Hi, next project: a four-wheeled remote-controlled robot with an arm and a gripper. Disposal training schools and a few field research groups want one so that nobody has to walk up to a suspect object. They drive to it by radio and camera, pick it up, turn it to look at it and carry it off. They repair and rewire their own kit, so they must be able to get at the insides. We'd make 50 a year, and each has to cost us under €9,000 in parts and labour.

It has to hold 3 kg at the arm's full reach, take things up to 130 mm across off the ground half a metre ahead of the front wheels, set them on a 900 mm bench, and rotate them at least three quarters of a turn. Travelling speed is 0.8 m/s. It works on dry ground only, with ramps up to 10 degrees and 100 mm stones to pass over, and it goes through 800 mm doorways. Four people lift it into a van, so 70 kg at most. It runs on 24 V and draws no more than 700 W, because they also test it from bench supplies of that size. A charge should last an hour's session.

The driver is out of sight, so he needs to see both the way ahead and the object in the gripper. If the power fails it mustn't drop the load or roll away, and if the radio drops out it must stop by itself. It needs a stop button on the vehicle, and nothing may move again until someone resets it there. Customers bring their own 2.4 GHz antenna with a hollow M10 stud, and a spring mast socket with a 50 x 82 mm flange and four screws on 34 x 62 mm. Both need a place on top.

**Design reasoning**

### What 3 kg at full reach does to a light vehicle

I budget 53.7 kg: 6.7 for the boom with its actuator, 5 for forearm and claw, 42 for the rest. Three loads size the machine:

- **Shoulder**, boom level, load 1.43 m out: (6.7 × 0.4 + 5 × 1.1 + 3 × 1.43) × 9.81 = 122 N m.
- **Elbow**, same pose: (5 × 0.3 + 3 × 0.6) × 9.81 = 32 N m.
- **Turning on the spot**, friction 0.7, 56.7 kg with the load: 389 N × 0.212 m half wheelbase / 0.6 m track × 0.165 m wheel radius = 23 N m a side.

### Where the arm stands, and what moves it

| Choice | Taken | Loses | Why |
|---|---|---|---|
| Shoulder | at the tail, 305 mm behind the hull's middle | at the nose, 0.1 m ahead of the front axle, with a 0.8 m, 9 kg arm | The nose arm puts 71 N m on the front axle against 87 holding it down, too close for a 10° ramp. From the tail it is 48 |
| Joints | bought linear actuators | geared joint motors | Motors need brakes to hold without power; actuator screws lock themselves |
| Shoulder actuator | beside the boom | under it | Only 87 mm lies between a level boom and the deck: a lever near 60 mm, so 2,000 N. Beside it, 183 mm and 670 N |
| Aiming | turn the vehicle | a turret | A turret's bearing would carry the whole 122 N m, for a motion that the wheels already give |
| Drive | one motor a side, axles chained | four motors | With the load out, most weight is on the front wheels; the chain sends them the whole torque |

The boom is 825 mm between pivots. The shoulder swings from level to 80°, and the elbow from 60° to 158° between the links.

### Paying for the off-centre push

The shoulder actuator pushes 127 mm left of the middle. Its full 2,500 N, if the arm jams, bends the 20 mm cross shaft at the tower's face: 2,500 × 94 / 783 mm³ = 300 MPa. C45 leaves little margin there, so this shaft and the shoulder pin, which the same push bends, are 42CrMo4. The elbow pin shares that steel; ordered quenched and tempered, it yields from about 750 MPa.

Boom and tower cheeks are joined by two 10 mm dowels, and bolts clamp them. Two dowels share a load only if their holes line up, so each second hole is reamed through the assembled pieces. Boom and cheeks stay a set, as do rear deck and stands.

The same full force would put an estimated 300 MPa into 3 mm boom walls at the dowels, and 6061-T6 yields near 276 MPa. So the boom is a 5 mm tube. Even if all that stress were bending, where a thicker wall helps least, it falls to 300 × 20.8/30.8 cm⁴ = 203 MPa. Only the fork at the elbow is milled back to 3 mm, because the elbow's bushes clear such walls by just 0.5 mm a side. The thicker tube adds 0.7 kg to the arm.

### Does each axis have enough?

| Axis | Needs | Has |
|---|---|---|
| Drive, a side | 23 N m | 18 × 21/15 = 25 N m, 45 peak, but under the 700 W cap not on both sides at once. The friction is a guess: at 0.8, turning needs 26 and draws on the peak, so it must be tried on dry concrete |
| Shoulder | 122 N m level | 2,500 N × 0.183 m = 458 N m; 247 at 80°, where the load's lever is far shorter |
| Elbow | 32 N m | 1,500 N × 0.061 m = 92 N m |
| Wrist roll | 3 N m with 3 kg held 100 mm off axis | 4 N m, 5 peak |
| Claw rod | to be tested on real objects | about 600 N: 0.6 N m on a 2 mm lead at 32% |

Axles run in a 6004 bearing that locates them and a 6003 that floats. The wrist turns in two 6807s. The claw screw's thrust bearings are rated 4.9 kN static, against a 900 N peak.

### Gripping and turning without a slip ring

Drawing a brass rod inward closes two linked fingers, and the rod's screw holds the grip without power. The brief asks for three quarters of a turn, not endless rotation. So the claw motor's 3 mm lead lies in 6.7 loose turns round the wrist's drive tube, and two dowels stop the roll at 163.6° each way. That saves a slip ring.

### Fifty a year means almost no tooling

There are 39 printed shapes. At a modest €3,000 a mould they would cost €117,000, or €2,340 a robot in the first year. They are sintered from nylon instead. The hull is bolted, not welded: bearing seats stay true, and customers can take it apart.

| Pieces | Material | Process and what it asks |
|---|---|---|
| Hull plates, decks, shelves, forearm plates | aluminium 5052-H32, mostly 2 to 4 mm | laser, a few folded: flat shapes, threads only where the sheet is thick enough |
| Cross bars, boom | aluminium 6061-T6 | sawn, drilled, tapped: stock sections; the boom's fork is milled |
| Stands, cheeks, spines | 6061-T6, 8 and 10 mm | laser; fitting holes reamed |
| Bearing housings, wheel hubs, spindle | 6061-T6 | turned |
| Axles, actuator pins | steel C45 | turned |
| Pivot pins, cross shaft | 42CrMo4 | ground bar; turned |
| Actuator lugs, finger cheeks, links | stainless 304 | laser |
| Push rod, link sleeves | brass C360 | turned |
| Chain rollers, shoulder and eye spacers | acetal | turned |
| Covers, cable boxes, clamps, claw housing | PA12 | powder printing: walls mostly 3 mm, thread-forming screws |
| Finger pads | natural rubber | pressed in a two-plate mould |
| Control board | FR4 | two-layer circuit board |

Wheels, motors, actuators, bearings, chains, battery, drivers, radio, cameras, switches and connectors are bought.

### Cables that cross moving joints

A 12 mm harness leaves the deck through a gland that leans 35° outward and opens at 45 mm radius. It runs along the boom to an M23 connector, then loops over the elbow. Its flexing lengths, and the claw motor's lead, are clamped at both ends; the short leads at the two arm actuators are not. Those flex too and must get clamps before release: the shoulder actuator's now pulls straight on the arm driver's terminals. The cable boxes have open slots, so finished looms are laid in with their plugs on.

The stop button has two contacts. One opens the main contactor's coil circuit; the other drops a holding relay that only the tail's reset button pulls in again.

### Building it and keeping it running

1. Floor with its bars and electronics.
2. Each side on the bench, with axles, chains and motor, then onto the floor; shelves.
3. Decks, nose, tail and wheels.
4. Boom, deck gland, shoulder actuator, forearm, elbow actuator.
5. Masts, then the battery from below.

The battery hatch hangs on four screw heads. Part the battery's plug in the bay, undo two thumb screws, draw the hatch back 11 mm and lower it. The chain tensioner's nut is reached between the tyres.

### Check against the brief

| Target | Verdict |
|---|---|
| 3 kg at full reach | Shoulder and elbow drives met, at least 2.8 times over; grip to be tested, and missed off-centre, where the pads are too narrow |
| Pick up 0.5 m ahead | Met: 0.67 m, gripping 30 mm above ground, where the fingertips just clear it |
| 900 mm bench | Met: 1,166 mm with the forearm level and the boom at 60° |
| 130 mm objects | Met: 148 mm between pads at the narrowest |
| Three quarters of a turn | Met: 327° |
| 0.8 m/s | Met at 0.82, but only with the arm parked and on slopes under 8°; otherwise 0.2, so missed on ramps of 8 to 10°. That stays open: the buyer must be asked whether 0.2 will do there, up and down, and if not, the wheelbase must grow, which also raises the torque for turning |
| 10° ramps | To be tested; a dead stop is estimated safe to 13° in the worst pose |
| 100 mm stones | 111 mm under the lowest screw heads on unloaded tyres; to be tested with the tyres loaded |
| 800 mm doorways | Met: about 727 mm over the tread |
| 70 kg | 53.7 kg estimated; to be weighed |
| 24 V, 700 W | Met by a cap in the controller. Every drive at its rating takes about 680 W, but at their peaks the drive motors alone could take 2 × 16 A × 24 V = 770 W. So the controller sets 60 W aside for electronics and brakes, counts each running arm drive at its peak, and allows the wheels only the rest. With the whole arm at its peak of 14.4 A and the full pack's 29.4 V, that is 700 − 60 − 423 = 217 W; whether it still turns on the spot while the arm lifts is to be tested |
| One hour | To be tested; the pack holds about 500 Wh |
| Power failure | Screws lock and wheel brakes close; the wrist relies on gearing alone, to be tested |
| Radio loss | To be tested: arm stops after 0.1 s, wheels ramp down in 0.4 s |
| Stop and reset | Provided in the circuit; to be tested |
| Driver's view | Nose and claw cameras fitted; views to be tested |
| Access, dry ground | Met: the bay is open, 400 × 335 mm less two corner gussets and the stop button's bracket; the boom and the shoulder actuator pass above it |
| Antenna, mast socket | Met: one on each rear pod |
| 50 a year | Met: pads are the only moulded piece |
| €9,000 | Not costed. Printing, laser-cut plate, bought actuators and the coiled lead serve it |

Weak spots, of which I accept only the first and the last:

- The open bay rules out rain.
- The pads are narrow, so 3 kg must be gripped near its middle. Held off-centre, it can twist out and fall: the pads must be wider, by as much as grip tests with an off-centre 3 kg show, before their mould is cut.
- The 203 MPa in the boom's walls at the dowels is an estimate. It needs a load test at the shoulder actuator's full force.
- Worn boom or cheeks are replaced as a set.

The model that follows still has the narrow pads and the unclamped actuator leads. I won't release it until both are put right, the buyer has settled the speed on ramps and the boom has passed its load test: narrow pads or a weak boom could let a suspect object fall.

design.py (build123d, millimetres) builds the pieces and their assembly, and ends with product, the parts list, where each made piece names the folder of its shop programs. Its other words: bodies: what moves as one, the first standing still; joins: how the copies of a body hold; joints: a tree, each at 0 in the pose drawn; stops: copies that meet at the end of a range; loops: pins that close a linkage; couples: gears, screws, belts and cables; rolls: how it runs on the floor; cables: drawn only; order: each copy with the way it comes from, and how far; show: about six seconds of the product at work; along: threaded on before the wire is fixed; yearly: how many are made in a year; spec: the ratings, loads, sizes and flows of such a product; drives: what moves each axis; tools: tool points with their payload; tolerances: datums, sizes and fits that matter, by piece. Part 1 of 6:

FILE: design.py
"""Four-wheeled, skid-steered handling robot: plate hull, two-link arm on linear actuators, rolling two-finger claw.

The nose points to -y and the robot's left is +x. Pieces of the arm are drawn in the frame of their link:
the boom runs along -y from the shoulder, the forearm along -z from the elbow, the wrist along -z on the roll axis.
"""
import math
from contextlib import contextmanager

from build123d import *


X, Y, Z = Vector(1, 0, 0), Vector(0, 1, 0), Vector(0, 0, 1)
SIDES = (1, -1)  # left, right
CUT = Mode.SUBTRACT
STANDING = (Align.CENTER, Align.CENTER, Align.MIN)

# ---------------------------------------------------------------- shop standards
PITCH = {3: 0.5, 4: 0.7, 5: 0.8, 6: 1.0, 8: 1.25, 10: 1.5}  # metric coarse threads
CLEAR = {2.9: 3.4, 3: 3.4, 4: 4.5, 4.2: 4.5, 5: 5.5, 6: 6.6, 6.3: 6.6, 8: 9, 10: 11}
PILOT = {2.9: 2.3, 4.2: 3.3, 6.3: 5.0}  # for thread-forming screws in plastics
SHEET, PLATE = 3, 8
WALL = 3  # of printed covers
EDGE = 0.5  # chamfer on turned pieces and fitting holes
TIGHT = 0.02  # off the seat of a bearing (N7) or a dowel; small and thin bearings get half (M7, k5)
SLIP = 0.02  # on a reamed hole that slides over a dowel; a floating bearing gets half (H7)
SQUEEZE, CLAMP_L, CLAMP_EAR = 0.6, 12, 5  # cable clamps: their bore is so much under the cable, or a tenth of a thin one
CLAMP_MOUTH = (4, 6)  # length and radius of its rounded end
BELL_L, BELL_BEND = 12, 3  # where a cable flexes, it lies on a bell mouth of so many diameters' radius

# ---------------------------------------------------------------- hull
HALF_W, HALF_L = 225, 375
BELLY, DECK = 116, 235
FLOOR_T = 2
INNER, END, TOP = HALF_W - SHEET, HALF_L - SHEET, DECK - SHEET  # inside faces of the plates
MID = (BELLY + TOP) / 2
BAR_W, BAR_H, BAR_DROP = 20, 25, 18  # cross bars, and their level screws from the deck or floor
BAR_Y = END - BAR_W / 2
POD_BARS = (250, BAR_Y)  # the stands' bolts
SHOULDER_BAR_W, SHOULDER_BAR_AT = 40, (260, TOP - BAR_H / 2)  # under the front bolts
SHOULDER_BAR_SCREWS = [(SHOULDER_BAR_AT[0] + s * 12, SHOULDER_BAR_AT[1]) for s in SIDES]
BAR_DOWEL, STAND_DOWEL, STAND_DOWELS = (8, 20), (6, 24), (270, 340)
BAY_BAR_W, BAY_BAR_H = 50, 10
BAY_Z = TOP - BAY_BAR_H / 2
BAY_FRONT, BAY_REAR = -268, 117  # middles of the bay's cross bars
BAY_FRONT_PITCH, BAY_REAR_PITCH = 34, 14  # between their end screws
BAY_X, BAY_EDGE, DECK_SEAM = 200, -262, 115
RAIL_W = 20
RAIL_SPAN = (BAY_FRONT + BAY_BAR_W / 2 + 0.5, BAY_REAR - BAY_BAR_W / 2 - 0.5)
RAIL_SCREWS = (-160, 20)
FLOOR_BAR, FLOOR_BARS = 12, (-170, 20)
HATCH_Y, HATCH_BAR_W, HATCH_ROW = 122, 24, 6  # seam between the floor and the battery hatch
FLOOR_X = (-200, -66, 66, 200)
HATCH_X, HATCH_Z, HATCH_LIP, HATCH_BEND, HATCH_SLIDE = 145, BELLY - 2.5, 32, 2, 11
HANGERS = [(x, y) for x in FLOOR_X[1:3] for y in (HATCH_Y + HATCH_ROW, BAR_Y)]  # shoulder screws, on whose heads the hatch hangs
HANGER_HEAD, HANGER_NECK = 8.5, 5.5
THUMB_SCREWS = [(s * 100, BELLY + BAR_DROP) for s in SIDES]
RESET_AT, CHARGE_AT, PANEL_HOLE = (137, MID), (-137, MID), 16.2  # in the tail plate
RIM_X = 211  # deck screws along the hull's sides
NOSE_BAR_SCREWS = [(x, -BAR_Y) for x in (-RIM_X, -66, 72, RIM_X)]
BAY_FRONT_SCREWS = [(x, -274) for x in (-RIM_X, -98, RIM_X)] + [(s * RIM_X, -261) for s in SIDES]
STRIP_SCREWS = [(s * RIM_X, 56) for s in SIDES]
BAY_REAR_SCREWS = [(x, 134) for x in (-RIM_X, -100, 100, RIM_X)]
POD_BAR_X = 190
GUSSET = 62
GUSSET_SCREWS = [(RIM_X - 1, -205), (165, -253)]
END_HALF_W, NOSE_T = 193, 4  # nose and tail plates
NOSE_Y = -END - NOSE_T
END_SCREW_X, CORNER_SCREW_X = 165, 178
CORNER_SIDE, CORNER_PROUD = 30, 3

WINDOW_Z, WINDOW_W, WINDOW_H = 175, 54, 36  # driving camera
CAMERA_PLATE_W, CAMERA_PLATE_H = 128, 88
CAMERA_PLATE_SCREWS = [(s * 55, WINDOW_Z + z) for s in SIDES for z in (-30, 0, 30)]
CAMERA_PLATE_PINS = [(0, WINDOW_Z + s * 29) for s in SIDES]
CAMERA_BOX_SCREWS = [(s * 35, WINDOW_Z + z) for s in SIDES for z in (-12, 12)]
CAMERA_BOX_W, CAMERA_BOX_H, CAMERA_BOX_DEEP = 82, 42, 30
CAMERA, CAMERA_SCREW_X = 22, 7
LAMPS, LAMP_Y = (-133, 29), -368
LAMP_W, LAMP_DEEP, LAMP_H = 66, 20, 14
LAMP_SCREW_Y, LAMP_LEAD = (22, 36), (5.5, 29)  # behind the lamp's face
NAME_PLATE_AT, NAME_PLATE_W, NAME_PLATE_L = (-150, -301), 62, 44
NAME_PLATE_SCREWS = [(s * 26, y) for s in SIDES for y in (-17, 17)]

POD_FRONT, POD_TOP, POD_BEND = 235, 295, 3
POD_Y = (POD_FRONT + HALF_L) / 2
STAND_X, STAND_T, STAND_R = 57, 10, 28
POD_X = STAND_X + STAND_T
POD_END_T, POD_END_X = 21, 213
POD_END_SCREWS, POD_END_FEET = (-38, -20, 20, 38), (-19, 19)
POD_BLOCK_AT, POD_BLOCK = (135, 59), (66, 16, 13)  # on the pods' rear edge
POD_BLOCK_SCREWS, POD_BLOCK_INSET = (-22, 22), 3.5  # clear of the pod's bend
BACK_SCREW_Z = 278
FOOT_W, FOOT_H, FOOT_T, FOOT_L = 45, 25, 4, 100
FOOT_SCREWS, FOOT_BOLT_X, FOOT_BOLT_Z = (-28, 28), 100, POD_TOP + 15
SOCKET_X, SOCKET_W, SOCKET_L, SOCKET_H = -162, 56, 100, 19  # base of the spare mast socket
SOCKET_SCREWS = [(s * 17, y) for s in SIDES for y in (-31, 31)]
SOCKET_STAGES = (5, 89, 108, 143)  # tops of its flange, spring, clamp and cup
SOCKET_FEET = [(0, -40), (0, 40)]
ANTENNA_X, ANTENNA_BASE_D, ANTENNA_BASE_H, ANTENNA_TOP = 184, 56, 14, 1125
ANTENNA_FEET = [(0, -19), (0, 19)]
ANTENNA_NUT_H, ANTENNA_COLLAR, ANTENNA_STUD = 15, (22, 4), 13  # collar nut DIN 6331 M10
CONSOLE_X, CONSOLE_FRONT, CONSOLE_LIP, CONSOLE_RISE = (POD_X, 180), 178, 6, 51
CONSOLE_MID = sum(CONSOLE_X) / 2
CONSOLE_FEET = [(CONSOLE_X[0] + 8, 222), (CONSOLE_X[1] - 8, 222)]
CONSOLE_LEAD = (134, 217)
PANEL_W, PANEL_H = 105, 64
PANEL_SCREWS = [(s * 47, y) for s in SIDES for y in (-22, 22)]
ISOLATOR_X, ISOLATOR_D = 19, 30
ISOLATOR_SCREWS = [(ISOLATOR_X - 18, -18), (ISOLATOR_X + 18, 18), (ISOLATOR_X - 18, 18), (ISOLATOR_X + 18, -18)]
GLAND_AT, GLAND_D, GLAND_H, GLAND_FLANGE = (-85, 212), 44, 25, 8
GLAND_FEET, GLAND_SCREWS, GLAND_SEAT = [(s * 12, s * 14) for s in SIDES], [(s * 15.5, 13) for s in SIDES], -6.5
GLAND_GRIP, GLAND_LEAN, GLAND_BEND = 10, 35, 45  # it grips the harness up to this height, leans it outward, and lets it bend to this radius
GLAND_WAY = Z.rotate(Axis.Y, -GLAND_LEAN)
GLAND_HOLE = (38, 20)  # a slot that lets the harness's plugs through the deck
GROMMET, BIG_GROMMET, PLUG_GROMMET = (13, 10.5), (26, 21), (16, 13)  # hole and bore; the last one's hole passes a gear motor's plug
HARNESS, BRANCH, CLAW_LEAD = 12, 10, 3  # braided sleeves from the deck to the boom and from there to the tower, and the claw motor's lead
STOP_AT, STOP_SCREWS = (138, 70), [(123, 104), (153, 104)]
STOP_DEEP = 34

# ---------------------------------------------------------------- wheel drive
TYRE_D, TYRE_W, BEAD_D, RIM_W, TREAD, TREAD_PITCHES = 330, 122, 152, 100, 7, 15
AXLE_Z, WHEEL_X, VALVE_AT = TYRE_D / 2, 300, (0, BEAD_D / 2 - 2, 20)
CHAIN_PITCH, ROLLER, CHAIN_H, TOOTH_W, SPROCKET_L = 9.525, 6.35, 8.26, 5.3, 25  # chain 06B-1
SMALL_TEETH, BIG_TEETH, COUPLING_LINKS, MOTOR_LINKS = 15, 21, 104, 38
WHEELBASE = (COUPLING_LINKS - SMALL_TEETH) / 2 * CHAIN_PITCH
AXLES = (WHEELBASE / 2, -WHEELBASE / 2)  # rear, front
MOTOR_CENTRES, MOTOR_Z = 94.82, 185  # set by the motor chain's length
MOTOR_Y = AXLES[0] - math.sqrt(MOTOR_CENTRES**2 - (MOTOR_Z - AXLE_Z) ** 2)
MOTOR_SCREWS = [(MOTOR_Y + y, MOTOR_Z + z) for y in (-26, 38) for z in (-21, 29)]  # clear of both chains
MOTOR_SLIDE, MOTOR_AXIS_X, MOTOR_DROP = (-4, 1), 94, 25
POST_L, POST_Y = 70, 60
RIB_Y, RIB_T, RIB_H, RIB_FEET = 268, 10, 90, (25, 45)  # a rib beside each axle ties side plate, chain wall and floor
RIB_SCREW_Z = (128, 161, 194)
RIB_SCREWS = [(s * RIB_Y, z) for s in SIDES for z in RIB_SCREW_Z]
WALL_X = INNER - POST_L - SHEET  # inboard face of the chain wall
WALL_Z, WALL_END = (122, 198), 277
GUARD_W, GUARD_T = POST_L - 6, 2.5  # clear of the heads of the motor's screws
FRONT_GUARD = [(-183, 199), (-243, 199), (-249.5, 192.5), (-249.5, 118)]  # inner faces, round the sprockets
REAR_GUARD = [(253, 118), (253, 198), (247, 204), (226, 204), (168, 218.5), (81, 218.5), (81, 196)]
FRONT_GUARD_SCREWS, REAR_GUARD_SCREWS = [(-195, 205), (-236, 205)], [(178, 220), (228, 210)]
COUPLING_X = 208
MOTOR_CHAIN_X = COUPLING_X - 2 * SPROCKET_L + TOOTH_W
# The outer bearing locates the axle, between shoulders and circlips; the inner one floats in a plain bore.
AXLE_D, AXLE_BEARING, INNER_BEARING = 20, (20, 42, 12), (17, 35, 10)  # bearings 6004 and 6003
BORE_CIRCLIP, SHAFT_CIRCLIP = (44.5, 1.85), (19, 1.3)  # grooves for DIN 472 42 and DIN 471 20
SPIGOT_D, HOUSING_H, HOUSING_LIP = 44, 20, 5
HOUSING_SCREWS = [(27.5 * math.sin(a), 27.5 * math.cos(a)) for a in map(math.radians, (0, 120, 240))]
HOUSING_OUT = [(SPIGOT_D - 0.1, SHEET), (66, HOUSING_H)]
HOUSING_IN = [(36, HOUSING_LIP), (AXLE_BEARING[1] + SLIP / 2, SHEET + HOUSING_H - HOUSING_LIP)]
HOUSING_GROOVE = HOUSING_LIP + AXLE_BEARING[2]
INNER_HOUSING_OUT, INNER_HOUSING_IN = [HOUSING_OUT[0], (66, 13)], [(INNER_BEARING[1] + SLIP / 2, SHEET + 13)]
BEARING_X, INNER_BEARING_X = INNER + HOUSING_LIP, WALL_X - 1  # the faces that they turn to each other
AXLE_X, HUB_X = INNER_BEARING_X - INNER_BEARING[2] + 0.5, 260
HUB_OUT, HUB_IN = [(40, 28), (84, 10), (35.9, 5)], [(AXLE_D, 43)]
HUB_L, WHEEL_PCD, DISC_T = HUB_IN[0][1], 62, 4
AXLE_OUT = [(INNER_BEARING[0] + TIGHT / 2, INNER_BEARING_X - AXLE_X), (AXLE_D - 0.02, BEARING_X - INNER_BEARING_X), (AXLE_D + TIGHT / 2, AXLE_BEARING[2]),
            (25, HUB_X - BEARING_X - AXLE_BEARING[2]), (AXLE_D - 0.03, HUB_L - 0.5)]
AXLE_GROOVE = BEARING_X - AXLE_X - SHAFT_CIRCLIP[1]
KEY_W, KEY_L, KEY_FLOOR, KEY_TOP = 6, 36, 6.5, 12.8  # DIN 6885 keyways
KEYS = ((COUPLING_X + MOTOR_CHAIN_X) / 2 - AXLE_X, HUB_X + 21 - AXLE_X)
END_THREAD = {8: 18, 6: 13}  # depths in the ends of axles and pins
# One roller presses the upper run down, which is the slack one ahead; its nut is reached between the tyres. A second, on the wall post, holds the run up beside it.
# The slot takes up 10.7 mm, more than a pitch: at its end the chain is shortened by a cranked link, and the next time, 2% longer than new, it is renewed.
TENSIONER_Y, TENSIONER_DROP, TENSIONER_SLOT = -4, 32, 8.5
TENSIONER_SLEEVE_OUT, TENSIONER_SLEEVE_IN = [(22, POST_L - 28), (16, 28)], [(12.5, 3), (CLEAR[8], POST_L - 3)]
TENSIONER_OUT, TENSIONER_IN = [(26, 11.25), (28, 5), (26, 11.25)], [(16.2, 27.5)]  # the ridge bears the chain's rollers, the shoulders its plates

# ---------------------------------------------------------------- electrics
SHELF_Z, SHELF_X, SHELF_Y, SHELF_POST_X = WALL_Z[1], (85, INNER - 1), (-182, 77.5), 110
BATTERY_AT, BATTERY_SIZE = (0, 240), (116, 190, 82)
BATTERY_SCREWS = [(s * 42, y) for s in SIDES for y in (-70, 70)]
BOARD_AT, BOARD_W, BOARD_L, BOARD_T, BOARD_POST = (0, -105), 120, 90, 1.6, 20
BOARD_HOLES = [(s * 55, y) for s in SIDES for y in (-40, 40)]
BOARD_PLUGS = {"supply": (-30, -36), "radio": (0, -36), "relays": (25, -36), "right brake": (-40, 36), "stop": (-15, 36), "wheel driver": (10, 36),
               "left brake": (38, 36), "harness": (52, 12), "arm driver": (52, -20), "reset": (-1, 27), "tilt": (40, -36)}
# bought boxes: place, size, and the distance between the two tapped holes in their base
WHEEL_DRIVER = ((0, -18), (90, 56, 32), 70)
CONTACTOR = ((0, 70), (64, 48, 62), 44)
CONVERTER = ((-108, -70), (56, 70, 24), 40)
RADIO = ((0, -215), (110, 56, 40), 90)
TILT_SENSOR = ((108, -90), (40, 40, 20), 26)
FUSE_BOX = ((-133, -106), (90, 90, 31), 60)
ARM_DRIVER = ((132, -68), (70, 90, 30), 50)
RELAY_SIZE, RELAY_PITCH, RELAYS = (28, 28, 26), 16, [(-181, 62), (-181, 26)]
BATTERY_PLUG_AT, BATTERY_PLUG, BATTERY_PLUG_NOSE = Vector(-127, 52, 140), (35, 16, 48), 15  # each half of an SB 50
BATTERY_PLUG_TOP = BATTERY_PLUG_AT + (2 * BATTERY_PLUG[2] - BATTERY_PLUG_NOSE) * Z
BATTERY_PLUG_SCREWS = [(BATTERY_PLUG_AT.X + s * 9.5, BATTERY_PLUG_AT.Z + 20) for s in SIDES]
HOLDER_Y = (32, BATTERY_PLUG_AT.Y - BATTERY_PLUG[1] / 2)
HOLDER_SCREWS = [(x, sum(HOLDER_Y) / 2) for x, _ in BATTERY_PLUG_SCREWS]

# ---------------------------------------------------------------- shoulder and boom
SHOULDER = Vector(0, POD_Y, 347)
BOOM_RISE, BOOM_L, BOOM, BOOM_WALL = 30.5, 825, 50, 5
BOOM_TAIL, BOOM_NOSE = 35, 28
FORK_W, FORK_TOP, FORK_BOTTOM, FORK_R = 44, 74, 40, 6  # cut back from the elbow for the spines; it thins the walls to 3 mm beside their bushes
PIVOT_D, BUSH_D, BUSH_L, BUSH_FLANGE = 16, 18, 12, 1
CAP_OUT, CAP_IN = [(44, 9), (32, 4)], [(PIVOT_D + 0.1, 3), (CLEAR[8], 10)]
CHEEK_X = BOOM / 2 + PLATE  # outer faces of the tower
CHEEK_DOWEL, CHEEK_DOWELS = (10, 65), [(-30, 0), (-230, 0)]  # they align the cheeks and carry the shoulder's torque
CHEEK_BOLTS = [(y, z) for y in (-50, -205) for z in (-13, 13)]
PIN_END = CAP_IN[0][1] - 0.1  # stands in the cap
SHOULDER_PIN_OUT = [(PIVOT_D - 0.04, 2 * (POD_X + PIN_END))]
ELBOW_PIN_OUT = [(PIVOT_D - 0.04, BOOM + 2 * PIN_END)]
SHOULDER_SPACER_OUT = [(26, STAND_X - CHEEK_X - BUSH_FLANGE - 0.4)]
SHOULDER_SPACER_IN = [(PIVOT_D + 0.2, SHOULDER_SPACER_OUT[0][1])]
SHAFT_AT, SHAFT_D, TOWER_R, TOWER_PIN = (-112, 152), 20, 22, (-150, 100)
TOWER_BACK = SHAFT_AT[0] + TOWER_R
TOWER_SCREWS = [(s * (CHEEK_X - PLATE / 2), z) for s in SIDES for z in (62, 124)]
TOWER_BOX_X, TOWER_BOX_Z = (-58, -CHEEK_X - 1), (138, 178)
TOWER_BOX_SCREWS = [(-46, 145), (-46, 171)]
TOWER_INLET, TOWER_SOCKET = (-46, -152, 166), (-45, -129, TOWER_BOX_Z[0] + 2)
RAM_X, RAM_FOOT = 127, (-321, 283)  # the shoulder actuator's plane and rear pin
ROD_D, ROD_EYE, RAM_PIN_D = 30, 16, 12
PIN_PROUD = 0.8  # actuator pins stand so far out of their forks: the end screw tightens on the pin, and doesn't draw the plates together
SHAFT_OUT = [(SHAFT_D - 0.02, 2 * CHEEK_X + PIN_PROUD), (26, RAM_X - ROD_D / 2 - CHEEK_X - 0.2), (ROD_EYE - 0.03, ROD_D + 0.4)]
RAM_PIN_OUT = [(18, 3), (RAM_PIN_D - 0.03, 2 * CHEEK_X + PIN_PROUD)]
RAM_BLOCK_W, RAM_BLOCK_H, RAM_BLOCK_Y = 2 * (CHEEK_X - SHEET), 18, (-370, -270)
RAM_BLOCK_HOLE = (6, -353)  # blind, in its top
RAM_BOLTS = [(RAM_X + x, y) for x in (-15, 15) for y in (-BAR_Y, -282)]
RAM_LUG_SCREWS, RAM_LUG_Z, RAM_CAP_T = (-346, -305), DECK + RAM_BLOCK_H / 2, 6
EYE_SPACER_OUT, EYE_SPACER_IN = [(20, 8.6)], [(RAM_PIN_D + 0.2, 8.6)]
RAM_CLOSED, RAM_TUBE_END, RAM_MOTOR_OFFSET = 545, 509, 71  # both actuators
LIFT_GEAR, ELBOW_GEAR = (58, 140), (35, 108)  # their gearboxes, from the rear pin
SENSOR_COVER_H, SENSOR_SCREWS = 33, [(0, 88), (-20, 38), (20, 38)]
ROOT_BOX_X, ROOT_BOX_TOP, ROOT_BOX_SCREWS = -56, 48, [(-100, 6), (-140, -12)]
ROOT_GLAND, ROOT_INLET, ROOT_SLOT = (-44, -231, 22), (ROOT_BOX_X, -105, 38), 18
HEAD_BOX_X, HEAD_BOX_Y, HEAD_BOX_Z = -70, (-716, -658), (-24, 42)
HEAD_BOX_SCREWS = [(-668, 14), (-704, -15)]
PLUG_AT, PLUG_SCREWS = (-48, 13), [(s * 16, z) for s in SIDES for z in (-22, 22)]
PLUG_THREAD, PLUG_BARREL, PLUG_TAIL = 23, (-3, -10.5), 24  # M23 x 1, from the socket's flange outward
PLUG_NECK, PLUG_NECK_D, PLUG_NECK_L, PLUG_GLAND_H = (0, -27, 8), 24, 8, 30
PLUG_CLAMP_SCREWS, PLUG_CLAMP_SEAT, LOOP_X = [(s * 16.5, z) for s in SIDES for z in (4, 19)], -6.5, (-6.5, 6.5)
BOOM_CABLE, BOOM_CABLE_Z, CLIPS, CLIP_SCREW_Z = 12, 0, (-310, -440, -560), (-15, 15)
HOOD_SPAN, HOOD_W, HOOD_Y, HOOD_SCREWS = (-66, -24), 72, (16, 32), [(-28, -45), (28, -45)]
HOOD_CLAMP_SCREW = Vector(-7, -21, HOOD_SPAN[0] + 8)
ELBOW_ROD_D, ELBOW_EYE_W = 28, 24

# ---------------------------------------------------------------- forearm
ELBOW_OPEN = 1.5  # past square
LEVER_PIN = (-33, 94)
SPINE_X = ELBOW_EYE_W / 2 + 0.5
LEVER_PIN_OUT = [(18, 3), (RAM_PIN_D - 0.03, 2 * (SPINE_X + PLATE) + PIN_PROUD)]
FORE_IN, FORE_FACE, FORE_BACK, ROLL_Y = 42, -178, -76, -105  # inside faces, and the roll axis
FORE_OUT = FORE_IN + SHEET
SPINE_MID, SPINE_LEAN = (-54, -107), 8  # the row of screws and pins that holds the forearm on its spines
SPINE_SCREW_AT, SPINE_PIN_AT, SPINE_PIN_D = (49.5, 0, -49.5), (35.5, -35.5), 8  # along it
SPINE_SCREWS, SPINE_PINS = ([(SPINE_MID[0] + s * math.sin(math.radians(SPINE_LEAN)), SPINE_MID[1] + s * math.cos(math.radians(SPINE_LEAN))) for s in row]
                            for row in (SPINE_SCREW_AT, SPINE_PIN_AT))
SPINE_SPACER = (FORE_IN - SPINE_X - PLATE, 16, 115)
SPINE_PIN_END = (SPINE_PIN_D - SLIP, FORE_OUT - SPINE_X - 0.1)
SPINE_PIN_OUT = [SPINE_PIN_END, (12, 2 * SPINE_X), SPINE_PIN_END]
SEAM_Z, SEAM_Y, SEAM = -180, (FORE_FACE, -58), 0.3
FORE_RAIL, FORE_RAIL_Z = 12, (-333, -94)
FORE_RAIL_X, FORE_RAIL_Y = FORE_IN - FORE_RAIL / 2, FORE_FACE + FORE_RAIL / 2
RAIL_SIDE_SCREWS, RAIL_FACE_SCREWS, POD_SCREW_Z = (-112, -174, -234, -256, -296, -308), (-102, -162, -288), -327
FACE_Z, FACE_TAB_W, FACE_TAB_Z = (-320, -92), 52, -73
SHELL_TAB_SCREWS, SHELL_SIDE_SCREW = [(s * 16, -82) for s in SIDES], (-164, -79)
BULGE_Z, BULGE_SCREWS = (-178, -95), [(s * 19, z) for s in SIDES for z in (-111, -164)]
COVER_T, COVER_SCREWS = 4, [(s * 17, z) for s in SIDES for z in (-214, -258, -305)]
SHELL_TOP, CAP_TOP, CAP_SCREWS = 8, 93, [(s * 12, 0) for s in SIDES]
MOTOR_BULKHEAD_Z, MOTOR_BULKHEAD_SCREWS = -74, (-84, -136)
BULKHEAD_T, BULKHEAD_Z, BULKHEAD_SCREWS, BACK_SCREW_X = 12, (-260, -304), (-122, -148), 33
BULKHEAD_REAR_SCREWS = (-92, -104)  # in the lower one only
BULKHEAD_SIDE_SCREWS = ([(y, z) for y in BULKHEAD_SCREWS for z in BULKHEAD_Z] + [(y, BULKHEAD_Z[1]) for y in BULKHEAD_REAR_SCREWS]
                        + [(y, MOTOR_BULKHEAD_Z + PLATE / 2) for y in MOTOR_BULKHEAD_SCREWS])
BULKHEAD_LEAD, ROLL_LEAD = (0, -148), (-20, -137)
FORE_BOX_X, FORE_BOX_SCREWS = -61, [(-73.5, 4), (-75, -40), (-103, -94)]
FORE_BOX, FORE_NECK, FORE_JAW_Y = [(-69, 13), (-114, 13), (-125, -52), (-69, -48)], (-10, 13), -77
FORE_LOOP_X, FORE_LOOP_Y, FORE_GRIP = (FORE_BOX_X - FORE_OUT) / 2, (-86, -103), FORE_NECK[1] - BELL_L
FORE_JAW_SCREWS = [(sum(FORE_LOOP_Y) / 2, z) for z in (-6, 1)]
DUCT_R, DUCT_PATH = 10, [(-113, -53), (-125, -98), (-142, -148), (-149, -190), (-151, -226)]
DUCT_SCREWS = [(-133.5, -80), (-157, -152), (-163, -190), (-164, -218)]
POD_FACE, POD_SLOT, POD_SCREWS = -184, (-168, -346), (-177, -159)
POD_BACK = POD_FACE + 8
HOOD_SCREW_X, HOOD_SCREW_Z, CLAW_CAMERA_Y, CLAW_CAMERA_Z = 20, (-348, -382), -198, (-393, -352)
CAMERA_CLAMP_Z, CAMERA_CLAMP_L, CLAW_CAMERA_R = -363, 16, 9.5  # a screw through the pod's back keeps the camera from turning

# ---------------------------------------------------------------- wrist and claw
WRIST_ROLL = 17
GEAR_D, GEAR_BOSS, GEAR_PCD, GEAR_SHAFT = 36, 22, 28, 8  # faces of the planetary gear motors
GEAR_FLAT = 3  # from the axis of their shafts
GEAR_SCREWS = [(s * GEAR_PCD / math.sqrt(8), t * GEAR_PCD / math.sqrt(8)) for s in SIDES for t in SIDES]
WRIST_BEARING, THRUST_BEARING = (35, 47, 7), (8, 16, 5)  # bearings 6807 and F8-16M
SPINDLE_Z, SPINDLE_TOP, CLAW_MOTOR_Z = -440, -232, -215
CUP_D, CUP_WEB = 22, 5
CUP_OUT, CUP_IN = [(CUP_D - 0.04, 30)], [(17, THRUST_BEARING[2]), (8.5, CUP_WEB), (17, 20)]
JOURNAL = WRIST_BEARING[0] + TIGHT / 2
SPINDLE_OUT = [(34.8, 126), (JOURNAL, 16), (38, 32), (JOURNAL, 14), (34.8, 20)]
SPINDLE_IN = [(24, 104), (23.7, 8), (18, 66), (CUP_D, CUP_OUT[0][1])]  # the push rod's guide is reamed 24 H7, short of the drill's end
SPINDLE_GROOVE, SHOULDER_Z = (30.8, 6), -378  # for the claw housing's rib, which the grip presses against this flank
CARRIER_Z, CARRIER_SCREW_Z = -251, -243.5
CARRIER_OUT, CARRIER_IN = [(43.7, CLAW_MOTOR_Z - CARRIER_Z)], [(34.85, 19), (19, 14), (GEAR_BOSS + 0.1, 3)]
CARRIER_SEAT, CARRIER_SINK = 6, 3.2  # for the heads of the motor's screws
COUPLING_OUT, COUPLING_IN, COUPLING_SCREW = [(16, 25)], [(GEAR_SHAFT, 25)], 19.5
COLLAR_Z, COLLAR_OUT, COLLAR_IN = SPINDLE_TOP - CUP_OUT[0][1], [(16, 12)], [(GEAR_SHAFT, 12)]
COUPLING_Z = COLLAR_Z + 2 * THRUST_BEARING[2] + CUP_WEB
SPRING_PIN, SPRING_PIN_L, SPRING_PIN_WALL, SPRING_PIN_SLOT, PIN_FROM_BEARING = 3, 16, 0.6, 0.36, 6.5
SPRING_PIN_Z = (COLLAR_Z - PIN_FROM_BEARING, COUPLING_Z + PIN_FROM_BEARING)
ROLL_HUB_Z, ROLL_HUB_SCREW_Z, ROLL_SET_Z = -98, -93, -81
ROLL_HUB_OUT, ROLL_HUB_IN = [(43.7, 11), (20, 12)], [(GEAR_SHAFT, 23)]
ROLL_STOP, ROLL_STOP_R = (5, 20), 17.5  # a dowel in the roll hub meets one in the motor bulkhead
ROLL_END = 180 - 2 * math.degrees(math.asin(ROLL_STOP[0] / 2 / ROLL_STOP_R))
HOME_SWITCH, HOME_GAP = (8, 23, 8), 0.8  # senses the hub's dowel at 90 degrees
HOME_X = -(ROLL_STOP_R + ROLL_STOP[0] / 2 + HOME_GAP + HOME_SWITCH[0] / 2)
HOME_SCREWS = [(HOME_X, ROLL_Y - y) for y in (6, 14)]
DRIVE_TUBE_D, DRIVE_TUBE_WALL, DRIVE_TUBE_Z = 50, 3, (CARRIER_Z, -86)
CLAW_LEAD_Z, CLAW_LEAD_HOLE = -112, 16  # in the drive tube; it passes the claw motor's plug
LEAD_COLLAR_D, LEAD_COLLAR_Z, LEAD_COLLAR_SCREW = 66, (-133, -102), (29, -5, -117)
CAGE_D, CAGE_WALL, CAGE_Z, CAGE_FLOOR, CAGE_SCREWS = 65.5, 2, (-170, -134), -167.5, [(-117, -156), (-108, -147)]
COIL_R, COIL_Z = 29, (-165.8, -143)  # the claw's lead, in the cage
ROD_Z, CLAW_STROKE, ROD_L = -535, 38.3, 150
ROD_HEAD = SPINDLE_Z - CLAW_STROKE - ROD_Z  # its shoulder meets the spindle's end as the claw shuts
ROD_OUT = [(34, ROD_HEAD), (23.94, ROD_L - ROD_HEAD)]
ROD_TOP = ROD_Z + ROD_L
ROD_BORE, ROD_BORE_DEEP, NUT_PCD, NUT_T, LEAD = 10.5, 52, 16, 3.5, 2
GUIDE_Z, GUIDE_PIN, GUIDE_W = -412, (8, 45), 8.2  # a dowel across the spindle keys rod and housing, and stops the rod as the claw opens
GUIDE_L = CLAW_STROKE + GUIDE_W + 1
GUIDE_MID = GUIDE_Z + GUIDE_PIN[0] / 2 - GUIDE_L / 2
FINGER_PIVOT, KNUCKLE, LINK_TOP = (9, -521), (87, -542), (62, -411)
FINGER_CORE, FINGER_PIN, FINGER_SCREWS = 12, 5, [(49, -543), (93, -598)]
FINGER_W = FINGER_CORE + 2 * SHEET
FINGER_PIN_OUT, FINGER_PIN_SEAT = [(13, 3), (FINGER_PIN, 26)], (13.5, 12.5)  # spot face: across, and from the rod's axis
FINGER_BACK = [(62, -532), (KNUCKLE[0] + 7, -531), (99, -552), (104, -564), (105, -604), (99, -634), (93, -642)]
FINGER_FACE = [(86, -640), (79, -577), (FINGER_PIVOT[0] - 4.2, FINGER_PIVOT[1] - 6)]  # tip, crook and root
FINGER_WINDOW, FINGER_HOLE = [(56, -548), (88, -554), (91, -574)], (96, -581)
PAD_PITCH, PAD_TEETH, PAD_T, PAD_TOOTH, PAD_BED = 5.5, (11, 5), 2, 1, 2
PAD_L, PAD_W = (PAD_PITCH * teeth for teeth in PAD_TEETH)
ROD_SLOT_W, ROD_SLOT_DEEP = FINGER_W + 0.8, 25
LINK_L, LINK_W = math.dist(KNUCKLE, LINK_TOP), 13
LINK_LEAN = math.degrees(math.asin((KNUCKLE[0] - LINK_TOP[0]) / LINK_L))
SLEEVE_D = 8
SLEEVE_OUT, SLEEVE_IN = [(SLEEVE_D - 0.05, FINGER_W + 1)], [(5.1, FINGER_W + 1)]
CLAW_HOUSING_Z, CLAW_HOUSING_D = (-488, -366), 52
CLAMP_SEAT = 13  # under the heads of its screws
CLAW_CLAMP_SCREWS = [(28, -468), (28, -480), (26, -424), (26, -392)]

# ---------------------------------------------------------------- frames of the links
HULL = Location()
BOOM_AT = Pos(SHOULDER) * Rot(-BOOM_RISE, 0, 0)
FORE_AT = BOOM_AT * Pos(0, -BOOM_L, 0) * Rot(-ELBOW_OPEN, 0, 0)
WRIST_AT = FORE_AT * Pos(0, ROLL_Y, 0) * Rot(0, 0, WRIST_ROLL)
ANTENNA_AT = Pos(ANTENNA_X, POD_Y, POD_TOP)
PLUG_FLANGE = Pos(PLUG_AT[0], HEAD_BOX_Y[0], PLUG_AT[1])
ROOT_CLAMP_AT = Plane(ROOT_INLET, x_dir=-Y, z_dir=-X).location
BRANCH_CLAMPS_AT = Plane(ROOT_GLAND, x_dir=-Y, z_dir=Z).location, Plane(TOWER_INLET, x_dir=-Z, z_dir=-Y).location
LEAD_CLAMP_AT = Plane((-COIL_R, ROLL_Y - 24, COIL_Z[0]), x_dir=Z, z_dir=-Y).location
SLOPE = Plane((CONSOLE_MID, CONSOLE_FRONT + CONSOLE_RISE / 2, DECK + CONSOLE_LIP + CONSOLE_RISE / 2), x_dir=X, z_dir=Z - Y)


def point(frame, *xyz):
    return (frame * Pos(*xyz)).position


def heading(frame, way):
    return point(frame, way) - frame.position


LIFT_ENDS = Vector(RAM_X, *RAM_FOOT), point(BOOM_AT, RAM_X, *SHAFT_AT)
ELBOW_ENDS = point(BOOM_AT, 0, *TOWER_PIN), point(FORE_AT, 0, *LEVER_PIN)
LIFT_AT, LIFT_ROD_AT = (Plane(end, x_dir=-X, z_dir=LIFT_ENDS[1] - LIFT_ENDS[0]).location for end in LIFT_ENDS)
ELBOW_AT, ELBOW_ROD_AT = (Plane(end, x_dir=X, z_dir=ELBOW_ENDS[1] - ELBOW_ENDS[0]).location for end in ELBOW_ENDS)


# ================================================================ features
def along(at, way):
    """A place whose z points the given way."""
    return Plane(at, z_dir=way).location


def on_x(x, points):
    return [(x, y, z) for y, z in points]


def on_y(y, points):
    return [(x, y, z) for x, z in points]


def on_z(z, points):
    return [(x, y, z) for x, y in points]


def about(centre, points):
    return [(centre[0] + u, centre[1] + v) for u, v in points]


def block(xs, ys, zs, mode=Mode.ADD):
    with Locations((sum(xs) / 2, sum(ys) / 2, sum(zs) / 2)):
        Box(*(abs(b - a) for a, b in (xs, ys, zs)), mode=mode)


def boss(points, way, d, length, mode=Mode.ADD):
    with Locations(*[along(at, way) for at in points]):
        Cylinder(d / 2, length, align=STANDING, mode=mode)


def bore(points, way, d, depth):
    boss(points, way, d, depth, CUT)


def tap(points, way, d, depth, pitches=3):
    """A blind thread, drilled so many pitches deeper."""
    bore(points, way, d, depth)
    bore(points, way, d - PITCH[d], depth + pitches * PITCH[d])


def ream(points, way, d, depth, through=True):
    """A fitting hole, with a lead-in at each mouth."""
    bore(points, way, d, depth)
    for start, into in [(0, way), (depth, -way)][:1 + through]:
        with Locations(*[along(Vector(at) + start * way, into) for at in points]):
            Cone(d / 2 + EDGE, d / 2 - EDGE, 2 * EDGE, align=STANDING, mode=CUT)


def circles(points, d, mode=CUT):
    with Locations(*points):
        Circle(d / 2, mode=mode)


def window(us, vs, r=0, mode=CUT):
    with Locations((sum(us) / 2, sum(vs) / 2)):
        width, height = abs(us[1] - us[0]), abs(vs[1] - vs[0])
        RectangleRounded(width, height, r, mode=mode) if r else Rectangle(width, height, mode=mode)


def outline(points, r=0, mode=Mode.ADD):
    """A closed polygon with rounded corners."""
    with BuildSketch(mode=Mode.PRIVATE) as shape:
        with BuildLine():
            FilletPolyline(*points, radius=r, close=True) if r else Polyline(*points, close=True)
        make_face()
    add(shape.sketch, mode=mode)


def wrap(discs):
    """The taut outline round discs (u, v, radius), given anticlockwise."""
    turns = [math.atan2(b[1] - a[1], b[0] - a[0]) - math.acos((a[2] - b[2]) / math.dist(a[:2], b[:2]))
             for a, b in zip(discs, discs[1:] + discs[:1])]
    rim = lambda disc, turn: (disc[0] + disc[2] * math.cos(turn), disc[1] + disc[2] * math.sin(turn))
    with BuildSketch(mode=Mode.PRIVATE) as shape:
        with BuildLine():
            for k, disc in enumerate(discs):
                come, go = turns[k - 1], turns[k]
                ThreePointArc(rim(disc, come), rim(disc, come + (go - come) % math.tau / 2), rim(disc, go))
                Line(rim(disc, go), rim(discs[(k + 1) % len(discs)], go))
        make_face()
    add(shape.sketch)


def length_of(steps):
    return sum(length for _, length in steps)


def contour(steps, inside=False):
    """(radius, z) along the steps (diameter, length) of a shaft, with every proud corner chamfered, or of a bore, with both mouths chamfered."""
    points, z, edge = [], 0, EDGE if inside else -EDGE
    for k, (d, length) in enumerate(steps):
        ends = []
        for other in (k - 1, k + 1):
            drop = (d - steps[other][0]) / 2 * (not inside) if 0 <= other < len(steps) else math.inf
            ends.append(math.copysign(min(drop, EDGE, length / 3), edge) if drop > 0 else 0)
        runs = [EDGE if 0 < abs(end) < 0.05 else abs(end) for end in ends]  # a fit begins with a taper
        points += [(d / 2 + ends[0], z), (d / 2, z + runs[0]), (d / 2, z + length - runs[1]), (d / 2 + ends[1], z + length)]
        z += length
    points = [(round(r, 4), round(z, 4)) for r, z in points]
    return [p for k, p in enumerate(points) if not k or p != points[k - 1]]


def spin(points):
    """Revolves a half section (radius, z) about z."""
    with BuildSketch(Plane.XZ, mode=Mode.PRIVATE) as half:
        outline(points)
    revolve(half.sketch, Axis.Z)


def turn(outside, inside=None):
    spin(contour(outside) + (contour(inside, True)[::-1] if inside else [(0, length_of(outside)), (0, 0)]))


def ring(outside, inside):
    with BuildPart() as part:
        turn(outside, inside)
    return part.part


def groove(d, other, z, width):
    """For a circlip: what lies between two diameters."""
    with BuildSketch(Plane.XZ, mode=Mode.PRIVATE) as section:
        window((d / 2, other / 2), (z, z + width), mode=Mode.ADD)
    revolve(section.sketch, Axis.Z, mode=CUT)


def clamp_screws(place, d, y=0):
    return [point(place, s * (d / 2 + 5.5), y, CLAMP_L / 2) for s in SIDES]


def gripped(d):
    return d - min(SQUEEZE, d / 10)


def bell_mouth(points, way, d, grip, flare, r, wide=None):
    """A cable's channel: it grips up to the given points, and opens from there along an arc of radius r, but no wider in x than given."""
    neck = gripped(d) / 2
    rim = neck + r - math.sqrt(r**2 - flare**2)
    with BuildPart(mode=Mode.PRIVATE) as channel:
        with BuildSketch(Plane.XZ):
            with BuildLine():
                Polyline((neck, 0), (neck, -grip), (0, -grip), (0, flare), (rim, flare))
                TangentArc((neck, 0), (rim, flare), tangent=(0, 1))
            make_face()
        revolve(axis=Axis.Z)
        if wide:
            block((-wide / 2, wide / 2), (-2 * rim, 2 * rim), (-grip, flare), Mode.INTERSECT)
    with Locations(*[along(at, way) for at in points]):
        add(channel.part, mode=CUT)


def notch(at, way, d, depth, toward, reach=20):
    """A cable's way through a wall, open to the wall's edge, so that the finished loom is laid in from the side."""
    with BuildSketch(Plane(at, x_dir=toward, z_dir=way), mode=Mode.PRIVATE) as slot:
        with Locations((reach / 2, 0)):
            SlotCenterToCenter(reach, d)
    extrude(slot.sketch, depth, mode=CUT)


def clamp_channel(place, d):
    grip = CLAMP_L - CLAMP_MOUTH[0]
    bell_mouth([point(place, 0, 0, grip)], heading(place, Z), d, grip, *CLAMP_MOUTH)


def clamp_seat(place, d):
    """The fixed half of a cable clamp on a box's wall: the cable runs along z, and the saddle lies on +y."""
    with Locations(place * Pos(0, -d / 4 - 2, CLAMP_L / 2)):
        Box(d + 19, d / 2 + 4, CLAMP_L)
    clamp_channel(place, d)
    bore(clamp_screws(place, d), -heading(place, Y), PILOT[2.9], 9)


def pitch_radius(teeth):
    return CHAIN_PITCH / 2 / math.sin(math.pi / teeth)


def feet(unit):
    """The two fixing holes under a bought box."""
    at, _, pitch = unit
    return about(at, [(-pitch / 2, 0), (pitch / 2, 0)])


TENSIONER_Z, POST_Z = (AXLE_Z + pitch_radius(SMALL_TEETH) + s * (ROLLER + TENSIONER_OUT[1][0]) / 2 for s in SIDES)
POSTS = [(POST_Y, POST_Z)]
RELAY_UNITS = [(at, RELAY_SIZE, RELAY_PITCH) for at in RELAYS]
FLOOR_UNITS = (WHEEL_DRIVER, CONTACTOR, CONVERTER, RADIO, TILT_SENSOR)
SIDE_M6 = [(s * BAR_Y, z) for s in SIDES for z in (TOP - BAR_DROP, BELLY + BAR_DROP)] + SHOULDER_BAR_SCREWS
SIDE_M5 = [(y + s * pitch / 2, BAY_Z) for y, pitch in ((BAY_FRONT, BAY_FRONT_PITCH), (BAY_REAR, BAY_REAR_PITCH)) for s in SIDES]
SIDE_M4 = [(y, BELLY + FLOOR_BAR / 2) for y in (*FLOOR_BARS, HATCH_Y)] + [(y, BAY_Z) for y in RAIL_SCREWS]
END_SCREWS = [(s * END_SCREW_X, z) for s in SIDES for z in (TOP - BAR_DROP, BELLY + BAR_DROP)]
CORNER_SCREWS = [(s * CORNER_SCREW_X, MID) for s in SIDES]
FLOOR_SCREWS = [(x, y) for x in FLOOR_X for y in (-BAR_Y, *FLOOR_BARS, HATCH_Y - HATCH_ROW)] + [(x, y) for x in FLOOR_X[::3] for y in (HATCH_Y + HATCH_ROW, BAR_Y)]
RIB_FLOOR_SCREWS = [(s * (INNER - POST_L + x), t * RIB_Y) for s in SIDES for t in SIDES for x in RIB_FEET]
POD_BAR_SCREWS = [(x, y) for x in (-POD_BAR_X, 0, POD_BAR_X) for y in POD_BARS]
STAND_BOLT_X = STAND_X + STAND_T / 2


# ================================================================ hull
def make_floor():
    with BuildPart() as floor:
        with BuildSketch():
            window((-HALF_W, HALF_W), (-END, END), 3, Mode.ADD)
            window((-HATCH_X - 1, HATCH_X + 1), (HATCH_Y - 0.3, HALF_L + 3), 1)
            circles(FLOOR_SCREWS + RIB_FLOOR_SCREWS + [p for unit in FLOOR_UNITS for p in feet(unit)], CLEAR[4])
            circles(about(BOARD_AT, BOARD_HOLES), CLEAR[3])
        extrude(amount=FLOOR_T)
    return floor.part


def make_hatch():
    """Carries the battery. It hangs on four screw heads, and comes off them when it is drawn back by its lip."""
    front, slot = HATCH_Y + 0.3, HANGER_NECK + 0.5
    with BuildPart() as hatch:
        with BuildSketch(Plane.YZ):
            window((0, HALF_L + FLOOR_T), (0, 2 * HATCH_LIP), HATCH_BEND + FLOOR_T, Mode.ADD)
            window((0, HALF_L), (FLOOR_T, 2 * HATCH_LIP), HATCH_BEND)
            window((0, front), (0, HATCH_LIP))
            window((0, HALF_L + FLOOR_T), (HATCH_LIP, 2 * HATCH_LIP))
        extrude(amount=HATCH_X, both=True)
        with BuildSketch():
            with Locations(*[(x, y - HATCH_SLIDE / 2) for x, y in HANGERS]):
                SlotCenterToCenter(HATCH_SLIDE, slot, rotation=90)
            circles([(x, y - HATCH_SLIDE) for x, y in HANGERS if y == BAR_Y], HANGER_HEAD + 1.5, Mode.ADD)
            circles(about(BATTERY_AT, BATTERY_SCREWS), CLEAR[4], Mode.ADD)
        extrude(amount=FLOOR_T, mode=CUT)
        bore([(x, HALF_L, z - HATCH_Z) for x, z in THUMB_SCREWS], Y, CLEAR[6], FLOOR_T)
    return hatch.part


def motor_slots(d):
    with Locations(*about((sum(MOTOR_SLIDE) / 2, 0), MOTOR_SCREWS)):
        SlotCenterToCenter(MOTOR_SLIDE[1] - MOTOR_SLIDE[0], d, mode=CUT)


def tensioner_slot():
    with Locations((TENSIONER_Y, TENSIONER_Z - TENSIONER_DROP / 2)):
        RectangleRounded(TENSIONER_SLOT, TENSIONER_DROP + TENSIONER_SLOT, 0.5, mode=CUT)  # holds a carriage bolt's square neck


def make_side_plate():
    with BuildPart() as side:
        with BuildSketch(Plane.YZ):
            window((-END, END), (BELLY, TOP), 1, Mode.ADD)
            for y in AXLES:
                circles([(y, AXLE_Z)], SPIGOT_D + 0.2)
                circles(about((y, AXLE_Z), HOUSING_SCREWS), CLEAR[5])
            circles(SIDE_M6 + POSTS, CLEAR[6])
            circles(SIDE_M5 + RIB_SCREWS, CLEAR[5])
            circles([SHOULDER_BAR_AT], BAR_DOWEL[0] + SLIP)
            circles(SIDE_M4, CLEAR[4])
            motor_slots(13)  # the motor's screws and their key pass here
            circles(FRONT_GUARD_SCREWS + REAR_GUARD_SCREWS, CLEAR[2.9])  # behind the wheels
            tensioner_slot()
        extrude(amount=SHEET)
    return side.part


def end_plate_blank():
    window((-END_HALF_W, END_HALF_W), (BELLY, TOP), 1, Mode.ADD)
    circles(END_SCREWS + CORNER_SCREWS, CLEAR[6])


def make_nose_plate():
    with BuildPart() as nose:
        with BuildSketch(Plane.XZ):
            end_plate_blank()
            with Locations((0, WINDOW_Z)):
                RectangleRounded(CAMERA_BOX_W + 2, CAMERA_BOX_H + 2, 3, mode=CUT)
            circles(CAMERA_PLATE_SCREWS, 4)
            circles(CAMERA_PLATE_PINS, 3)
        extrude(amount=NOSE_T)
    return nose.part


def make_tail_plate():
    with BuildPart() as tail:
        with BuildSketch(Plane.XZ):
            end_plate_blank()
            window((-HATCH_X - 2, HATCH_X + 2), (BELLY - 2, BELLY + 2), 1)  # for the hatch's bend
            circles(THUMB_SCREWS, CLEAR[5])
            circles([RESET_AT, CHARGE_AT], PANEL_HOLE)
        extrude(amount=SHEET)
    return tail.part


def make_front_deck():
    """With the two strips that run back beside the bay."""
    with BuildPart() as deck:
        with BuildSketch():
            seam = DECK_SEAM - 0.5
            outline([(-HALF_W, -HALF_L), (HALF_W, -HALF_L), (HALF_W, seam), (BAY_X, seam), (BAY_X, BAY_EDGE),
                     (-BAY_X, BAY_EDGE), (-BAY_X, seam), (-HALF_W, seam)], 3)
            circles(NOSE_BAR_SCREWS + BAY_FRONT_SCREWS + STRIP_SCREWS, CLEAR[4])
            circles(RAM_BOLTS, CLEAR[6])
            circles([(x, LAMP_Y + y) for x in LAMPS for y in LAMP_SCREW_Y], CLEAR[2.9])
            circles(about(LAMP_LEAD, [(x, LAMP_Y) for x in LAMPS]), 7.5)
            circles(about(NAME_PLATE_AT, NAME_PLATE_SCREWS), 3)
        extrude(amount=SHEET)
    return deck.part

def make_rear_deck():
    with BuildPart() as deck:
        with BuildSketch():
            window((-HALF_W, HALF_W), (DECK_SEAM, HALF_L), 2, Mode.ADD)
            circles(BAY_REAR_SCREWS + POD_BAR_SCREWS, CLEAR[4])
            circles([(s * STAND_BOLT_X, y) for s in SIDES for y in POD_BARS], CLEAR[6])
            circles([(s * POD_END_X, POD_Y + y) for s in SIDES for y in POD_END_FEET] + CONSOLE_FEET, CLEAR[4.2])
            circles([(s * STAND_BOLT_X, y) for s in SIDES for y in STAND_DOWELS], STAND_DOWEL[0] + SLIP)
            circles(about(GLAND_AT, GLAND_FEET), 3)
            with Locations(GLAND_AT):
                SlotOverall(*GLAND_HOLE, mode=CUT)
            circles([(ANTENNA_X, POD_Y)], GROMMET[0])
            circles([CONSOLE_LEAD], BIG_GROMMET[0])
        extrude(amount=SHEET)
    return deck.part


def cross_bar(deck_screws):
    """Along x, with the face that meets deck or floor on z = 0."""
    block((-INNER, INNER), (-BAR_W / 2, BAR_W / 2), (-BAR_H, 0))
    for s in SIDES:
        tap([(s * INNER, 0, -BAR_DROP)], -s * X, 6, 15)
    bore([(s * END_SCREW_X, -BAR_W / 2, -BAR_DROP) for s in SIDES], Y, 6, BAR_W)
    tap([(x, 0, 0) for x in deck_screws], -Z, 4, 9.5)


def make_sill_bar():
    with BuildPart() as bar:
        cross_bar(FLOOR_X)
        bore([(x, -BAR_W / 2, -BAR_DROP) for x, _ in THUMB_SCREWS], Y, 5, BAR_W)
    return bar.part


def make_nose_bar():
    with BuildPart() as bar:
        cross_bar([x for x, _ in NOSE_BAR_SCREWS])
        bore([(x, 0, 0) for x, y in RAM_BOLTS if y == -BAR_Y], -Z, CLEAR[6], BAR_H)
    return bar.part


def make_pod_bar():
    with BuildPart() as bar:
        cross_bar((-POD_BAR_X, 0, POD_BAR_X))
        bore([(s * STAND_BOLT_X, 0, 0) for s in SIDES], -Z, CLEAR[6], BAR_H)
    return bar.part


def make_shoulder_bar():
    """Under the stands' front bolts; it is dowelled to the stands and to the side plates."""
    y, z = SHOULDER_BAR_AT
    with BuildPart() as bar:
        block((-INNER, INNER), (y - SHOULDER_BAR_W / 2, y + SHOULDER_BAR_W / 2), (TOP - BAR_H, TOP))
        for s in SIDES:
            tap(on_x(s * INNER, SHOULDER_BAR_SCREWS), -s * X, 6, 15)
            ream([(s * INNER, y, z)], -s * X, BAR_DOWEL[0] - TIGHT, BAR_DOWEL[1] - 1, False)
            bore([(s * STAND_BOLT_X, POD_BARS[0], TOP)], -Z, CLEAR[6], BAR_H)
            ream([(s * STAND_BOLT_X, STAND_DOWELS[0], TOP)], -Z, STAND_DOWEL[0] + SLIP, 11, False)
        tap([(x, y, TOP) for x, y in POD_BAR_SCREWS if y == POD_BARS[0]], -Z, 4, 9.5)
    return bar.part


def bay_bar(y, pitch, screws):
    block((-INNER, INNER), (y - BAY_BAR_W / 2, y + BAY_BAR_W / 2), (-BAY_BAR_H, 0))
    for s in SIDES:
        tap([(s * INNER, y + t * pitch / 2, -BAY_BAR_H / 2) for t in SIDES], -s * X, 5, 11)
    bore(on_z(0, screws), -Z, 4, BAY_BAR_H)
    bore([(x, y + math.copysign(17, -y), 0) for x in (-12, 0, 12)], -Z, 5.5, BAY_BAR_H)  # for cable ties


def make_front_bay_bar():
    with BuildPart() as bar:
        gussets = [(s * GUSSET_SCREWS[1][0], GUSSET_SCREWS[1][1]) for s in SIDES]
        bay_bar(BAY_FRONT, BAY_FRONT_PITCH, BAY_FRONT_SCREWS + gussets)
        bore(on_z(0, [p for p in RAM_BOLTS if p[1] != -BAR_Y]), -Z, CLEAR[6], BAY_BAR_H)
        bore(on_z(0, [p for p in about(NAME_PLATE_AT, NAME_PLATE_SCREWS) if p[1] > BAY_FRONT - BAY_BAR_W / 2]), -Z, CLEAR[3], BAY_BAR_H)
    return bar.part


def make_rear_bay_bar():
    with BuildPart() as bar:
        bay_bar(BAY_REAR, BAY_REAR_PITCH, BAY_REAR_SCREWS + STOP_SCREWS)
    return bar.part


def make_bay_rail():
    with BuildPart() as rail:
        block((-RAIL_W / 2, RAIL_W / 2), RAIL_SPAN, (-BAY_BAR_H / 2, BAY_BAR_H / 2))
        bore([(-RAIL_W / 2, y, 0) for y in RAIL_SCREWS], X, 4, RAIL_W)
        bore([(x - INNER + RAIL_W / 2, y, BAY_BAR_H / 2) for x, y in (STRIP_SCREWS[0], GUSSET_SCREWS[0])], -Z, 4, BAY_BAR_H)
    return rail.part


def floor_bar(wide, screws):
    half = FLOOR_BAR / 2
    with BuildPart() as bar:
        block((-INNER, INNER), (-wide / 2, wide / 2), (-half, half))
        for s in SIDES:
            tap([(s * INNER, 0, 0)], -s * X, 4, 9)
        bore(on_z(half, screws), -Z, 4, FLOOR_BAR)
    return bar.part


def make_floor_bar():
    return floor_bar(FLOOR_BAR, [(x, 0) for x in (*FLOOR_X, -SHELF_POST_X, SHELF_POST_X)])


def make_hatch_bar():
    return floor_bar(HATCH_BAR_W, [(x, s * HATCH_ROW) for x in FLOOR_X for s in SIDES])


def make_gusset():
    x, y = INNER - 1, BAY_EDGE
    with BuildPart() as gusset:
        with BuildSketch():
            outline([(x, y), (x, y + GUSSET + 18), (x - 18, y + GUSSET + 18), (x - GUSSET - 18, y + 18), (x - GUSSET - 18, y)], 3)
            circles(GUSSET_SCREWS, CLEAR[4])
        extrude(amount=SHEET)
    return gusset.part


def make_corner_cover():
    """The front left one, about the hull's half height; the others are turned over or round."""
    half, out = (TOP - BELLY) / 2, CORNER_PROUD
    with BuildPart() as cover:
        with BuildSketch(Plane.XY.offset(-half)):
            outline([(END_HALF_W + 0.4, -HALF_L - out), (HALF_W + out + 2, -HALF_L - out), (HALF_W + out + 2, CORNER_SIDE - HALF_L),
                     (HALF_W + 0.3, CORNER_SIDE - HALF_L), (HALF_W + 0.3, -END), (END_HALF_W + 0.4, -END)])
        extrude(amount=2 * half)
        fillet(cover.edges().filter_by(Axis.Z).group_by(Axis.Y)[0].sort_by(Axis.X)[-1], 3)
        flange = half - BAR_H - 1
        block((CORNER_SCREW_X - 9, INNER - 1), (-END, 15 - END), (-flange, flange))  # behind the end plate
        block((END_HALF_W + 0.4, INNER - 1), (-HALF_L, 1 - END), (-flange, flange))
        bore([(CORNER_SCREW_X, -END, 0)], Y, PILOT[6.3], 15)
        for s in SIDES:  # room for the heads of the cross bars' screws
            z = s * (half - BAR_DROP)
            block((HALF_W, HALF_W + 3.7), (-BAR_Y - 6, CORNER_SIDE - HALF_L), (z - 6, z + 6), CUT)
    return cover.part


def make_camera_plate():
    with BuildPart() as plate:
        with BuildSketch(Plane.XZ):
            with Locations((0, WINDOW_Z)):
                RectangleRounded(CAMERA_PLATE_W, CAMERA_PLATE_H, 6)
                RectangleRounded(WINDOW_W, WINDOW_H, 2, mode=CUT)
            circles(CAMERA_PLATE_SCREWS, CLEAR[4])
            circles(CAMERA_PLATE_PINS + CAMERA_BOX_SCREWS, CLEAR[3])
        extrude(amount=SHEET)
    return plate.part


def make_camera_box():
    """Its bezel stands in the camera plate's window; y = 0 is the plate's back."""
    with BuildPart() as box:
        with BuildSketch(Plane.XZ):
            RectangleRounded(CAMERA_BOX_W, CAMERA_BOX_H, 3)
        extrude(amount=-CAMERA_BOX_DEEP)
        with BuildSketch(Plane.XZ):
            RectangleRounded(WINDOW_W - 0.8, WINDOW_H - 0.8, 2)
        extrude(amount=SHEET + 1)
        with BuildSketch(Plane.XZ.offset(SHEET + 1)):
            RectangleRounded(WINDOW_W - 8, WINDOW_H - 9, 2)
        extrude(amount=-(CAMERA_BOX_DEEP + 1), mode=CUT)
        bore([(x, 0, z - WINDOW_Z) for x, z in CAMERA_BOX_SCREWS], Y, PILOT[2.9], 9)
        bore([(s * CAMERA_SCREW_X, CAMERA_BOX_DEEP, 0) for s in SIDES], -Y, CLEAR[3], WALL)
        bore([(0, CAMERA_BOX_DEEP, -7)], -Y, 6, WALL)
    return box.part
